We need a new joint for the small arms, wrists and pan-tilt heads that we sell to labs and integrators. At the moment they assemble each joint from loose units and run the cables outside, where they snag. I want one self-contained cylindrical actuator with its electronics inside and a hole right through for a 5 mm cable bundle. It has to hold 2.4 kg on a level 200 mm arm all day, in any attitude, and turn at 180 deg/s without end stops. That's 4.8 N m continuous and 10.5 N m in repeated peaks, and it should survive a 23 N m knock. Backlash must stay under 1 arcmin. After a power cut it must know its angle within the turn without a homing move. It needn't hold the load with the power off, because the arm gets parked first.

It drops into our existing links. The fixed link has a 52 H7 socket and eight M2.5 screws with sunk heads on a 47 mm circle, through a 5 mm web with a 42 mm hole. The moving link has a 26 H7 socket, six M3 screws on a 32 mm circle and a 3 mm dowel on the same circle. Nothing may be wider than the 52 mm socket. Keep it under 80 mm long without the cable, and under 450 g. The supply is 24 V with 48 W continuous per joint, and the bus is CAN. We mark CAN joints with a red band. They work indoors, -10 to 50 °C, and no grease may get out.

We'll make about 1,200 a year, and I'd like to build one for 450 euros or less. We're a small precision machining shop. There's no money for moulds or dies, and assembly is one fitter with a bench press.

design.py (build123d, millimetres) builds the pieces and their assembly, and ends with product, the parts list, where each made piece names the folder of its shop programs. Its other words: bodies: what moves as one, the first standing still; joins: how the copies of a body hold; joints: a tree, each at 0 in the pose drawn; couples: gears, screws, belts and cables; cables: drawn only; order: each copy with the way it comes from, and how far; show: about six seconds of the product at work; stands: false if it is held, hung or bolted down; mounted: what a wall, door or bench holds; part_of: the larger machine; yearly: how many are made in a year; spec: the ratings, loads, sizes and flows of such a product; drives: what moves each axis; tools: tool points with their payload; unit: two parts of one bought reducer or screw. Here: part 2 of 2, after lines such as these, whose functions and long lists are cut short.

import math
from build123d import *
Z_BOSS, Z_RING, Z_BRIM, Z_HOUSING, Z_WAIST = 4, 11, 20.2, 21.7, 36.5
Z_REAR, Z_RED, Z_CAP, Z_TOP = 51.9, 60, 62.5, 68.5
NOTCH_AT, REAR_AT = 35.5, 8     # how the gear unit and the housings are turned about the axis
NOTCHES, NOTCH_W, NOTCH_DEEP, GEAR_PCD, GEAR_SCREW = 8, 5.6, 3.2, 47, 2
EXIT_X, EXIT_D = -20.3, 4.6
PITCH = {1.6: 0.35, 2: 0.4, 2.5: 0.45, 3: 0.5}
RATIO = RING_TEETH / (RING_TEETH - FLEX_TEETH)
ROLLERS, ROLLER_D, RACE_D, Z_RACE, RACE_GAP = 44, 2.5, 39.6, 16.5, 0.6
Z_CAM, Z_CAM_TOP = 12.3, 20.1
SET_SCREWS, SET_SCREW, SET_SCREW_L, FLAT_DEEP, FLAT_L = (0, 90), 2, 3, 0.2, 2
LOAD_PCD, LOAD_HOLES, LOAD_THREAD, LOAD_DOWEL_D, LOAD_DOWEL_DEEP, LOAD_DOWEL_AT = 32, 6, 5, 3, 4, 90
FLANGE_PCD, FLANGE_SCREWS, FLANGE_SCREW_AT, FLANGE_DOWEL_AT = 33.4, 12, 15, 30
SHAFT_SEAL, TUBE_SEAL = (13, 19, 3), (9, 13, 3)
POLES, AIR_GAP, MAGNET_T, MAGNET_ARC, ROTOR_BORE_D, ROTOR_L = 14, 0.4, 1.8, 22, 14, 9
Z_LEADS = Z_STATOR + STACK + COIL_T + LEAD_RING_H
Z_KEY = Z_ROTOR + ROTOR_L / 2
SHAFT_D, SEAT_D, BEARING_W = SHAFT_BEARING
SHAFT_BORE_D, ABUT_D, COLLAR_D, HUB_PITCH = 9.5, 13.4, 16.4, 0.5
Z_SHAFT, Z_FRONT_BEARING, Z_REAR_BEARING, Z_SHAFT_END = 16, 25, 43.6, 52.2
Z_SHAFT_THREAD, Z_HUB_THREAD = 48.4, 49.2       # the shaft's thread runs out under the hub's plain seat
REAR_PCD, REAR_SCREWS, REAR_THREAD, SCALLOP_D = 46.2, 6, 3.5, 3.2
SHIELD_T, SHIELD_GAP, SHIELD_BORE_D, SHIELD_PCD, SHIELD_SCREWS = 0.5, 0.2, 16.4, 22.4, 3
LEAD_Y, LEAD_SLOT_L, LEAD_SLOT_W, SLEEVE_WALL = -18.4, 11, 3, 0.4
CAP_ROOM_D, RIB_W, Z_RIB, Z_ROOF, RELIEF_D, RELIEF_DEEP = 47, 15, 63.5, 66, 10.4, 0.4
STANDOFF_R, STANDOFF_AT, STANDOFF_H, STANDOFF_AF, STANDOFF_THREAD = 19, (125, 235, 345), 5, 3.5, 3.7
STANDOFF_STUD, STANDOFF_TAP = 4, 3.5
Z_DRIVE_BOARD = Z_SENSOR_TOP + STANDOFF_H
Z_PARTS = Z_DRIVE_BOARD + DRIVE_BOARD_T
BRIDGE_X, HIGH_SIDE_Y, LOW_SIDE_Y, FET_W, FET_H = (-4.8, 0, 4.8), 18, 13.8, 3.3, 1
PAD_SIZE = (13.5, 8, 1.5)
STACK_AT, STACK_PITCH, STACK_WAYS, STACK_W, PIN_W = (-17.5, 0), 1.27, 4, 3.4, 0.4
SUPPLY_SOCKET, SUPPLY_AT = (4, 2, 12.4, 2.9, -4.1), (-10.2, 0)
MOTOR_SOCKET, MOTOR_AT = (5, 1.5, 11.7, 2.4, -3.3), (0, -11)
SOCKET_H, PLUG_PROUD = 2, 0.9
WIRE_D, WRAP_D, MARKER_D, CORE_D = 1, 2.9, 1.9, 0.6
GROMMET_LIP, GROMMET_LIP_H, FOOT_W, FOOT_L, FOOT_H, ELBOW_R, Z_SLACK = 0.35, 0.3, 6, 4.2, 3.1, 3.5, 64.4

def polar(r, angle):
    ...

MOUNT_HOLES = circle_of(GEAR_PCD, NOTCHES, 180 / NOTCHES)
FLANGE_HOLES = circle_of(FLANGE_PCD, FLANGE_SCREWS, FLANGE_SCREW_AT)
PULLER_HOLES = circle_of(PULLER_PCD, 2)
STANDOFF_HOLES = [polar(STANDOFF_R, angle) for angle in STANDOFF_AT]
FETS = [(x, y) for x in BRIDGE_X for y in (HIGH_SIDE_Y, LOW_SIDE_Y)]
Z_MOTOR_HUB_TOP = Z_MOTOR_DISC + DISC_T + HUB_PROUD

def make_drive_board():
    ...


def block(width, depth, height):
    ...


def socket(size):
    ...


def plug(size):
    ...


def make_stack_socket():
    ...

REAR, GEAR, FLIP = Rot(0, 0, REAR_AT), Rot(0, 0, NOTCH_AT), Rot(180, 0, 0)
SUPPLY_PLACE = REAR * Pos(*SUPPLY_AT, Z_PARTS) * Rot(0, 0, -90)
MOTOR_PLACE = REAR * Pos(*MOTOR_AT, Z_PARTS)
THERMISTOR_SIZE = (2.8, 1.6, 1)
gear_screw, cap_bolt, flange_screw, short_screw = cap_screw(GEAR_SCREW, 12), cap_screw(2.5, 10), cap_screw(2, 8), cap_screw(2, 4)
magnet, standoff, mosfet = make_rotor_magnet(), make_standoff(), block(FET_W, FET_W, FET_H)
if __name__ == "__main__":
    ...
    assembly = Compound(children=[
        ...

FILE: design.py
        REAR * Pos(0, 0, Z_DRIVE_BOARD) * make_drive_board(),  # Drive board-1
        REAR * Pos(*STACK_AT, Z_DRIVE_BOARD) * FLIP * make_stack_socket(),  # Stack socket-1
        *[REAR * Pos(*at, Z_PARTS) * short_screw for at in STANDOFF_HOLES],  # Board screw
        *[REAR * Pos(*at, Z_PARTS) * mosfet for at in FETS],  # MOSFET
        REAR * Pos(0, (HIGH_SIDE_Y + LOW_SIDE_Y) / 2, Z_RIB - PAD_SIZE[2]) * block(*PAD_SIZE),  # Thermal pad-1
        SUPPLY_PLACE * socket(SUPPLY_SOCKET),  # Supply socket-1
        SUPPLY_PLACE * plug(SUPPLY_SOCKET),  # Supply plug-1
        MOTOR_PLACE * socket(MOTOR_SOCKET),  # Motor socket-1
        MOTOR_PLACE * plug(MOTOR_SOCKET),  # Motor plug-1
    ])


# ---------------------------------------------------------------- Cables

def cable(d, finish, points, first=None, last=None):
    """A cable on the frame through points; its way at each is that from the point before to the point after."""
    points = [Vector(p) for p in points]
    legs = [(b - a).normalized() for a, b in zip(points, points[1:])]
    ways = [Vector(first or legs[0]), *[(a + b).normalized() for a, b in zip(legs, legs[1:])], Vector(last or legs[-1])]
    return {"d": d, "finish": finish, "through": [["frame", [round(v, 2) for v in p], [round(v, 3) for v in w]] for p, w in zip(points, ways)]}


def spot(place, *at):
    return (place * Pos(*at)).position


def terminal(place, size, way):
    """Where a wire leaves its plug, and the way that it points."""
    ways, pitch, _, _, mouth = size
    return spot(place, (way - (ways - 1) / 2) * pitch, mouth - PLUG_PROUD, SOCKET_H / 2), spot(place, 0, -1, 0) - place.position


def motor_lead(way, d, finish, z):
    end, out = terminal(MOTOR_PLACE, MOTOR_SOCKET, way)
    x, bend = (way - 2) * MOTOR_SOCKET[1], MOTOR_AT[1] + MOTOR_SOCKET[4] - PLUG_PROUD - LEAD_Y
    lead = cable(d, finish, [spot(REAR, x, LEAD_Y, z), spot(REAR, x, LEAD_Y, end.Z - bend), end], last=-out)
    lead["through"][1][2] = [0, 0, 1]
    return lead


# The wrap's middle line: up from the cap, once round in a loop, and away over the axis
LOOP = [(-21.4, -1.8, 77.5), (-18.6, 1.5, 81.3), (-14.5, 3, 81.9), (-9.8, 2.3, 80.6), (-7.4, 0, 76.5), (-8.7, -3.6, 73.5), (-12, -7.4, 72.1), (-17, -9.6, 71.4),
        (-20.8, -7.6, 72.3), (-22.1, -3.4, 73.5), (-20.3, 0.6, 75.7), (-17, -0.3, 79.8), (-12.3, -1.2, 83.8), (-3.8, -2, 90.9)]
# Each wire: its colour, its way in the plug, its corner of the bundle, and its run from the wrap; the last four points are
# both ends of its marker sleeve, the end of its insulation and its tinned tip
TAILS = [
    ("#e8503c", 0, (1, 1), [(0, -2.2, 92.2), (4.1, -2, 93.6), (8.2, -1, 93.6), (12.3, 0, 92.4), (15, 0.5, 90.5), (17.3, 1, 87.5), (22.2, 1, 82.2), (24.6, 1, 77.1), (26.2, 1, 72.8)]),
    ("black", 1, (-1, 1), [(0, -1.5, 93.3), (4.1, -1.5, 95), (8.1, -2, 96.4), (12.7, -2, 96.9), (15.5, -2, 96.7), (18.8, -2, 93.8), (20.1, -2, 90.8), (20.9, -2, 88.9)]),
    ("light green", 2, (-1, -1), [(0, -3.5, 91.3), (2.3, -2.6, 91.9), (4.6, -3.5, 93.4), (7, -3.6, 92.8), (9.5, -2.6, 91.8), (12, -2.6, 91.9), (14.2, -3.6, 91.5),
                                  (18.8, -3.6, 88.3), (25.7, -3.6, 81.5), (34.3, -3, 75.5), (37.5, -3, 73.8)]),
    ("yellow", 3, (1, -1), [(0, -2.6, 91.5), (2.3, -3.6, 92.1), (4.6, -2.6, 92.7), (7, -2.6, 92.9), (9.5, -3.6, 92.6), (12, -3.6, 91.7), (14.2, -2.6, 90.7),
                            (19.4, -2.4, 89.1), (22.6, -2.4, 87), (29.3, -2.4, 81), (33.4, -2.6, 78), (36.5, -3, 76.3)])]


# The bundle's middle line in the cap, from the grommet's top: down its elbow, and round a loop of slack that lets the cap lift clear of the plug
SLACK_R, SLACK_X, SLACK_Y, SLACK_DROP = 4.2, -15.5, 9, 1.2
SLACK = [((EXIT_X, 0, Z_TOP + 1), (0, 0, -1)), ((EXIT_X, 0, Z_SLACK + ELBOW_R), (0, 0, -1)), ((EXIT_X + ELBOW_R, 0, Z_SLACK), (1, 0, 0)),
         ((SLACK_X, 0, Z_SLACK), (1, 0, 0)), ((SLACK_X + SLACK_R, SLACK_R, Z_SLACK), (0, 1, 0)), ((SLACK_X + SLACK_R, SLACK_Y, Z_SLACK), (0, 1, 0)),
         ((SLACK_X, SLACK_Y + SLACK_R, Z_SLACK), (-1, 0, 0)), ((SLACK_X - SLACK_R, SLACK_Y, Z_SLACK - SLACK_DROP), (0, -1, -0.3))]


def in_bundle(middle, u, v):
    """Places and ways of one wire of the bundle, along its middle line."""
    across, before, run = Vector(1, 0, 0), None, []
    for at, way in middle:
        along = Vector(way).normalized()
        across -= (along + before) * across.dot(along) / (1 + along.dot(before)) if before else along * across.dot(along)
        across, before = across.normalized(), along
        run.append((Vector(at) + (across * u + along.cross(across) * v) * WIRE_D / 2, along))
    return run


def turned(place, run):
    return [(spot(place, *at), spot(place, *way) - place.position) for at, way in run]


def pigtail():
    leads = [cable(WRAP_D, "black rubber", LOOP)]
    for colour, way, (u, v), tail in TAILS:
        start, out = terminal(SUPPLY_PLACE, SUPPLY_SOCKET, way)
        side, bend = spot(REAR, 0, 1, 0), (3 + way) * WIRE_D
        fan = [(start, out), (start + (out + side) * bend, side)] if way else [(start, out)]
        inside = [(at, -along) for at, along in turned(REAR, in_bundle(SLACK, u, -v))[::-1]]
        run = [*fan, *inside, *in_bundle([point[1:] for point in leads[0]["through"]], u, v)]
        wire = cable(WIRE_D, colour + " plastic", [*(at for at, _ in run), *tail[:-1]])
        for point, (_, along) in zip(wire["through"], run):
            point[2] = [round(value, 3) for value in along]
        marker = {"d": MARKER_D, "finish": "white plastic", "through": wire["through"][-3:-1]}
        leads += [wire, marker, cable(CORE_D, "steel", tail[-2:])]
    return leads


def made(folder, material, finish, **more):
    return {"folder": folder, "material": material, "finish": finish, **more}


def bought(name, material, finish, grams, **more):
    return {"bought": name, "material": material, "finish": finish, "grams": grams, **more}


def tapped(places, size, z0, z1):
    return [{"male": False, "d": size, "pitch": PITCH[size], "from": [*at, z0], "to": [*at, z1]} for at in places]


def hub_thread(male, z0, z1):
    return [{"male": male, "d": SHAFT_D, "pitch": HUB_PITCH, "from": [0, 0, z0], "to": [0, 0, z1]}]


def copies(name, count):
    return [f"{name}-{k + 1}" for k in range(count)]


def put(names, way=None, travel=None):
    return {"put": names, "from": way, "travel": travel} if way else {"put": names}


UP, DOWN = [0, 0, 1], [0, 0, -1]
GEAR_UNIT = "strain wave reducer, size 11 hat type, 101:1, with wave generator and crossed roller bearing"
STATOR_KIT, ROTOR_KIT = "frameless motor 43x8 stator, 24 V 30 W, 1.1 ohm, with thermistor", "frameless motor 43x8 rotor, 14 poles"
ENCODER_DISC = "nonius encoder disc 30x15.5x1.5, 32 and 31 pole pairs, on a steel carrier"
BLACK = "black anodised"

product = {
    "name": "Hollow-shaft joint actuator, 52 mm, 101:1, CAN",
    "yearly": 1200,
    "part_of": "robot arm",
    "stands": False,
    "mounted": ["Bearing ring-1"],
    "pieces": {
        "Motor housing": made("motor_housing", "aluminium 6061-T6", BLACK),
        "Rear housing": made("rear_housing", "aluminium 6061-T6", BLACK),
        "Red ring": made("red_ring", "aluminium 6061-T6", "red anodised"),
        "Rear cap": made("rear_cap", "aluminium 6061-T6", BLACK),
        "Light guide": made("light_guide", "PC", "white plastic"),
        "Output flange": made("output_flange", "alloy steel 42CrMo4", "blackened steel"),
        "Output tube": made("output_tube", "aluminium 7075-T6", BLACK),
        "Motor shaft": made("motor_shaft", "aluminium 7075-T6", "grey anodised", threads=hub_thread(True, Z_SHAFT_END, Z_SHAFT_THREAD)),
        "Rotor spacer": made("rotor_spacer", "aluminium 6061-T6", "aluminium"),
        "Motor encoder hub": made("motor_encoder_hub", "aluminium 6061-T6", "aluminium", threads=hub_thread(False, Z_MOTOR_HUB_TOP, Z_HUB_THREAD)),
        "Output encoder hub": made("output_encoder_hub", "aluminium 6061-T6", "aluminium"),
        "Shield": made("shield", "steel DC01", "zinc steel"),
        "Sensor board": made("sensor_board", "FR4", "green plastic"),
        "Drive board": made("drive_board", "FR4", "green plastic"),
        "Bearing ring": bought(GEAR_UNIT, "steel", "blackened steel", 49, threads=tapped(MOUNT_HOLES, 2.5, Z_RING, Z_RING + LOAD_THREAD)),
        "Cross rollers": bought(GEAR_UNIT, "steel", "steel", 4),
        "Output seal": bought(GEAR_UNIT, "rubber NBR", "black rubber", 0.3),
        "Flexspline": bought(GEAR_UNIT, "steel", "steel", 13.9),
        "Circular spline": bought(GEAR_UNIT, "steel", "blackened steel", 30.5, threads=tapped(FLANGE_HOLES, 2, Z_RING, Z_RING + LOAD_THREAD)),
        "Cam": bought(GEAR_UNIT, "steel", "steel", 10.9, threads=tapped(PULLER_HOLES, 2, Z_CAM, Z_CAM + TUBE_SEAL[2])),
        "Wave generator bearing": bought(GEAR_UNIT, "steel", "steel", 3.8),
        "Stator": bought(STATOR_KIT, "steel", "dark grey steel", 35),
        "Winding": bought(STATOR_KIT, "copper", "copper", 19),
        "Thermistor": bought(STATOR_KIT, "epoxy", "black plastic", 0.05),
        "Rotor": bought(ROTOR_KIT, "steel", "steel", 12.5),
        "Rotor magnet": bought(ROTOR_KIT, "NdFeB", "nickel", 0.46),
        "Front bearing inner ring": bought("ball bearing 6702-ZZ 15x21x4", "steel", "steel", 1.2),
        "Front bearing outer ring": bought("ball bearing 6702-ZZ 15x21x4", "steel", "steel", 2.4),
        "Shaft bearing inner ring": bought("ball bearing 6701-ZZ 12x18x4", "steel", "steel", 1),
        "Shaft bearing outer ring": bought("ball bearing 6701-ZZ 12x18x4", "steel", "steel", 2.1),
        "Tube bearing inner ring": bought("ball bearing MR128-ZZ 8x12x3.5", "steel", "steel", 0.35),
        "Tube bearing outer ring": bought("ball bearing MR128-ZZ 8x12x3.5", "steel", "steel", 0.75),
        "Wave washer": bought("wave spring washer 20.8x18.8x0.3, three waves, 1.3 high, for bearing preload", "spring steel", "steel", 0.15, flexible=True),
        "Shaft seal": bought("rotary shaft seal G 13x19x3, nitrile, steel insert", "rubber NBR", "black rubber", 0.9),
        "Tube seal": bought("rotary shaft seal G 9x13x3, nitrile", "rubber NBR", "black rubber", 0.17),
        "Gear O-ring": {"bought": "ORING 40x1", "material": "rubber NBR"},
        "Flange O-ring": {"bought": "ORING 29.5x0.6", "material": "rubber NBR"},
        "Tube O-ring": {"bought": "ORING 9x1", "material": "rubber NBR"},
        "Motor encoder ring": bought(ENCODER_DISC + ", input side", "bonded NdFeB", "dark grey plastic", 5),
        "Output encoder ring": bought(ENCODER_DISC + ", output side", "bonded NdFeB", "dark grey plastic", 5),
        "Encoder shim": bought("shim ring DIN 988 8x14x0.3", "steel", "steel", 0.24),
        "Gear screw": {"bought": "ISO4762 M2x12", "finish": "dark grey steel"},
        "Cap screw": {"bought": "ISO4762 M2.5x10", "finish": "blackened steel"},
        "Flange screw": {"bought": "ISO4762 M2x8", "finish": "blackened steel"},
        "Tube screw": {"bought": "ISO4026 M2x3", "finish": "blackened steel"},
        "Board screw": {"bought": "ISO4762 M2x4"},
        "Housing screw": {"bought": "ISO4762 M1.6x5"},
        "Shield screw": {"bought": "ISO4762 M1.6x3"},
        "Dowel": {"bought": "ISO2338 2x6"},
        "Housing dowel": {"bought": "ISO2338 2x14"},
        "Key": bought("parallel key DIN 6885 A 2x2x6", "steel", "steel", 0.17),
        "Standoff": bought("hexagon standoff M2x5, male and female", "brass", "brass", 0.45, threads=[
            *tapped([(0, 0)], 2, STANDOFF_H, STANDOFF_H - STANDOFF_TAP), {"male": True, "d": 2, "pitch": PITCH[2], "from": [0, 0, 0], "to": [0, 0, -STANDOFF_STUD]}]),
        "MOSFET": bought("MOSFET CSD18543Q3A 60 V 35 A", "epoxy", "black plastic", 0.03),
        "Thermal pad": bought("thermal pad 13.5x8x1.5, 3 W/mK", "silicone", "light blue rubber", 0.45),
        "Stack header": bought("pin header 1.27, 2x4 ways, SMD, body 2.5 high, pins 2 above it", "LCP", "black plastic", 0.1),
        "Stack socket": bought("low socket 1.27, 2x4 ways, SMD, 2.3 high", "LCP", "black plastic", 0.1),
        "Supply socket": bought("socket Pico-Lock 2.0, 4 ways, 6.5 A", "PA6", "black plastic", 0.3),
        "Supply plug": bought("keyed plug Pico-Lock 2.0, 4 ways, 6.5 A, on its pigtail", "PA6", "white plastic", 0.15),
        "Motor socket": bought("socket Pico-Lock 1.5, 5 ways, 3.5 A", "PA6", "black plastic", 0.25),
        "Motor plug": bought("keyed plug Pico-Lock 1.5, 5 ways, 3.5 A", "PA6", "white plastic", 0.12),
        "Lead sleeve": bought("insulating sleeving 7, 9.5 long", "silicone rubber", "white rubber", 0.11),
        "Grommet": bought("right-angle strain relief grommet, moulded on the pigtail, for a 4.6 hole in a 2.5 wall", "TPE", "black rubber", 0.17),
    },
    # Balls and rollers go with their outer rings, and the flexible bearing turns whole with the cam
    "bodies": {
        "frame": ["Motor housing-1"],
        "output": ["Circular spline-1", "Output flange-1", "Flange O-ring-1", "Dowel-1", *copies("Flange screw", FLANGE_SCREWS), "Output tube-1", "Tube O-ring-1",
                   *copies("Tube screw", len(SET_SCREWS)), "Tube bearing inner ring-1", "Encoder shim-1", "Output encoder hub-1", "Output encoder ring-1"],
        "rotor": ["Motor shaft-1", "Key-1", "Rotor-1", *copies("Rotor magnet", POLES), "Rotor spacer-1", "Front bearing inner ring-1", "Shaft bearing inner ring-1",
                  "Cam-1", "Wave generator bearing-1", "Tube seal-1", "Motor encoder hub-1", "Motor encoder ring-1"],
    },
    # The glue in round metal seats is retaining compound, and every thread has medium threadlocker
    "joins": [
        ["Stator-1", "Motor housing-1", "glue"], ["Shaft seal-1", "Motor housing-1", "press"], ["Housing dowel-1", "Motor housing-1", "press"],
        ["Rotor-1", "Motor shaft-1", "glue"], *[[ring, "Motor shaft-1", "press"] for ring in ("Front bearing inner ring-1", "Shaft bearing inner ring-1", "Cam-1")],
        ["Tube seal-1", "Cam-1", "press"], ["Dowel-1", "Circular spline-1", "press"], ["Motor encoder ring-1", "Motor encoder hub-1", "glue"],
        ["Encoder shim-1", "Output tube-1", "glue"], ["Output encoder hub-1", "Output tube-1", "glue"], ["Output encoder ring-1", "Output encoder hub-1", "glue"],
        ["Tube bearing outer ring-1", "Rear cap-1", "glue"], ["Light guide-1", "Rear cap-1", "glue"],
        ["Thermal pad-1", "Rear cap-1", "glue"],    # it sticks by its own tack
        ["Lead sleeve-1", "Rear housing-1", "glue"], ["Stack header-1", "Sensor board-1", "solder"],
        *[[part, "Drive board-1", "solder"] for part in ("Stack socket-1", "Supply socket-1", "Motor socket-1", *copies("MOSFET", len(FETS)))],
        ["Supply plug-1", "Supply socket-1", "press"], ["Motor plug-1", "Motor socket-1", "press"],     # both plugs latch
    ],
    "joints": [
        {"name": "output", "type": "hinge", "on": "frame", "moves": "output", "at": [0, 0, Z_RACE], "axis": UP},
        {"name": "rotor", "type": "hinge", "on": "frame", "moves": "rotor", "at": [0, 0, Z_KEY], "axis": UP},
    ],
    "couples": [{"follows": "rotor", "drive": "output", "ratio": RATIO, "between": ["Wave generator bearing-1", "Circular spline-1"], "unit": True}],
    "drives": [{"joint": "output", "by": ["Stator-1", "Rotor-1"], "rated": 4.8, "peak": 10.5, "speed": 180, "brake": False}],
    "tools": [{"on": "Output flange-1", "at": [0, 0, Z_BOSS], "payload_kg": 2.4}],
    # Rails
    #   24 V, 48 W continuous: from plug J1, through
    #     a fast 3.15 A fuse, MOSFET Q7 against swapped leads, a 600 W surge clamp and 80 uF
    #   6 V, 0.6 A: step-down converter U2 from 24 V; feeds the three gate drivers and both regulators
    #   5 V, 0.11 A: regulator U3 of the sensor board; feeds both angle sensors
    #   3.3 V, 0.15 A: regulator U3 of the drive board; feeds controller, CAN transceiver, current amplifiers and lamp
    # Loads and inputs
    #   Motor, 0.057 N m/A and 1.1 ohm between leads: bridge Q1 to Q6 (60 V, 35 A, 40 kHz), drivers U5 to U7; red, yellow and blue leads to plug J2 (3.5 A)
    #     With 60 % in the gear and 0.01 N m in the seals, rated output takes 1.6 A at 20 V and the repeated peak 3.2 A
    #   Winding thermistor: an analogue input of controller U1; two white leads to plug J2
    #   Motor and output encoders: angle sensors U1 and U2 of the sensor board, on the controller's SPI bus; stack connector J3
    #   CAN bus: transceiver U4, which bears 58 V either way; the pigtail's twisted green (high) and yellow (low) to plug J1
    #   Stop: by bus command or timeout; the arm's stop button cuts the 24 V. There is no brake and no fan
    "cables": [
        *pigtail(),
        *[motor_lead(way, WIRE_D, colour + " plastic", Z_LEADS) for way, colour in enumerate(("red", "yellow", "blue"))],
        *[motor_lead(way, CORE_D, "white plastic", Z_LEADS + THERMISTOR_SIZE[2]) for way in (3, 4)],
    ],
    "order": [
        put(["Motor housing-1"]),
        put(["Shaft seal-1"], UP, 35),
        put(["Housing dowel-1"], UP, 10),
        put(["Stator-1", "Winding-1", "Thermistor-1"], UP, 30),
        {"group": "rotor shaft", "steps": [
            put(["Motor shaft-1"]),
            put(["Key-1"], [1, 0, 0], 6),
            put(["Rotor-1", *copies("Rotor magnet", POLES)], UP, 25),
            put(["Rotor spacer-1"], UP, 15),
            put(["Front bearing inner ring-1", "Front bearing outer ring-1"], DOWN, 18)]},
        put(["Wave washer-1"], UP, 32),
        put(["@rotor shaft"], UP, 42),
        {"group": "rear housing", "steps": [
            put(["Rear housing-1"]),
            put(["Shaft bearing inner ring-1", "Shaft bearing outer ring-1"], DOWN, 8),
            put(["Shield-1"], DOWN, 8),
            put(copies("Shield screw", SHIELD_SCREWS), DOWN, 8),
            put(["Lead sleeve-1"], UP, 17)]},
        put(["@rear housing"], UP, 20),     # pressed home on the bearing's inner ring, the motor's leads drawn through their sleeve
        put(copies("Housing screw", REAR_SCREWS), UP, 15),
        put(["Gear O-ring-1"], DOWN, 15),
        put(["Bearing ring-1", "Cross rollers-1", "Output seal-1", "Flexspline-1", "Circular spline-1"], DOWN, 18),     # anaerobic flange sealant between brim and bearing ring
        put(copies("Gear screw", NOTCHES), DOWN, 20),
        # The wave generator goes in and comes out at the flexspline's open end only, with the output free to turn
        {"group": "wave generator", "steps": [put(["Cam-1", "Wave generator bearing-1"]), put(["Tube seal-1"], DOWN, 8)]},
        put(["@wave generator"], DOWN, 12),     # pressed on to its lip with medium retaining compound, the shaft's rear end on an anvil
        put(["Dowel-1", "Flange O-ring-1"], DOWN, 8),
        {"group": "flange", "steps": [put(["Output flange-1"]), put(["Tube O-ring-1"], UP, 10)]},
        put(["@flange"], DOWN, 10),
        put(copies("Flange screw", FLANGE_SCREWS), DOWN, 15),
        {"group": "motor encoder", "steps": [put(["Motor encoder hub-1"]), put(["Motor encoder ring-1"], UP, 6)]},
        put(["@motor encoder"], UP, 24),
        {"group": "sensor board", "steps": [put(["Sensor board-1"]), put(["Stack header-1"], UP, 5)]},
        put(["@sensor board"], UP, 18),
        put(["Output tube-1"], UP, 68),     # a fitting sleeve leads its flats through the seal
        *[put([f"Tube screw-{k + 1}"], [*polar(1, NOTCH_AT + angle), 0], 12) for k, angle in enumerate(SET_SCREWS)],
        put(["Encoder shim-1"], UP, 14),    # as thick as the step lies below the sensor's top, less 0.3, with the board held down on its ledge
        {"group": "output encoder", "steps": [put(["Output encoder hub-1"]), put(["Output encoder ring-1"], DOWN, 6)]},
        put(["@output encoder"], UP, 14),
        put(copies("Standoff", len(STANDOFF_AT)), UP, 18),
        {"group": "drive board", "steps": [
            put(["Drive board-1"]),
            put(["Stack socket-1"], DOWN, 5),
            put(["Supply socket-1", "Motor socket-1", *copies("MOSFET", len(FETS))], UP, 5)]},
        put(["@drive board"], UP, 15),
        put(copies("Board screw", len(STANDOFF_AT)), UP, 12),
        put(["Motor plug-1"], [*polar(1, REAR_AT - 90), 0], 6),
        put(["Red ring-1"], UP, 12),
        {"group": "cap", "steps": [
            put(["Rear cap-1"]),
            put(["Light guide-1"], UP, 6),
            put(["Grommet-1"], DOWN, 12),       # the pigtail goes ahead of it through the cap's opening, tips first
            put(["Tube bearing inner ring-1", "Tube bearing outer ring-1"], DOWN, 10),
            put(["Thermal pad-1"], DOWN, 8)]},
        put(["Supply plug-1"], [*polar(1, REAR_AT + 180), 0], 7),       # the cap is held aside on 40 of slack
        put(["@cap"], UP, 14),
        put(copies("Cap screw", 2), UP, 15),
    ],
    "show": [{"move": {"output": 180}, "seconds": 1.5}, {"move": {"output": -180}, "seconds": 2.5}, {"move": {"output": 90}, "seconds": 1.8}, {"move": {"output": 0}, "seconds": 0.8}],
    "spec": {"grams": 386, "volts": 24, "watts": 48,
             "loads": [{"joint": "output", "newton_metres": 23}],
             "mates": [["Output flange-1", "PCD 32"], ["Bearing ring-1", "PCD 47"]]},
}
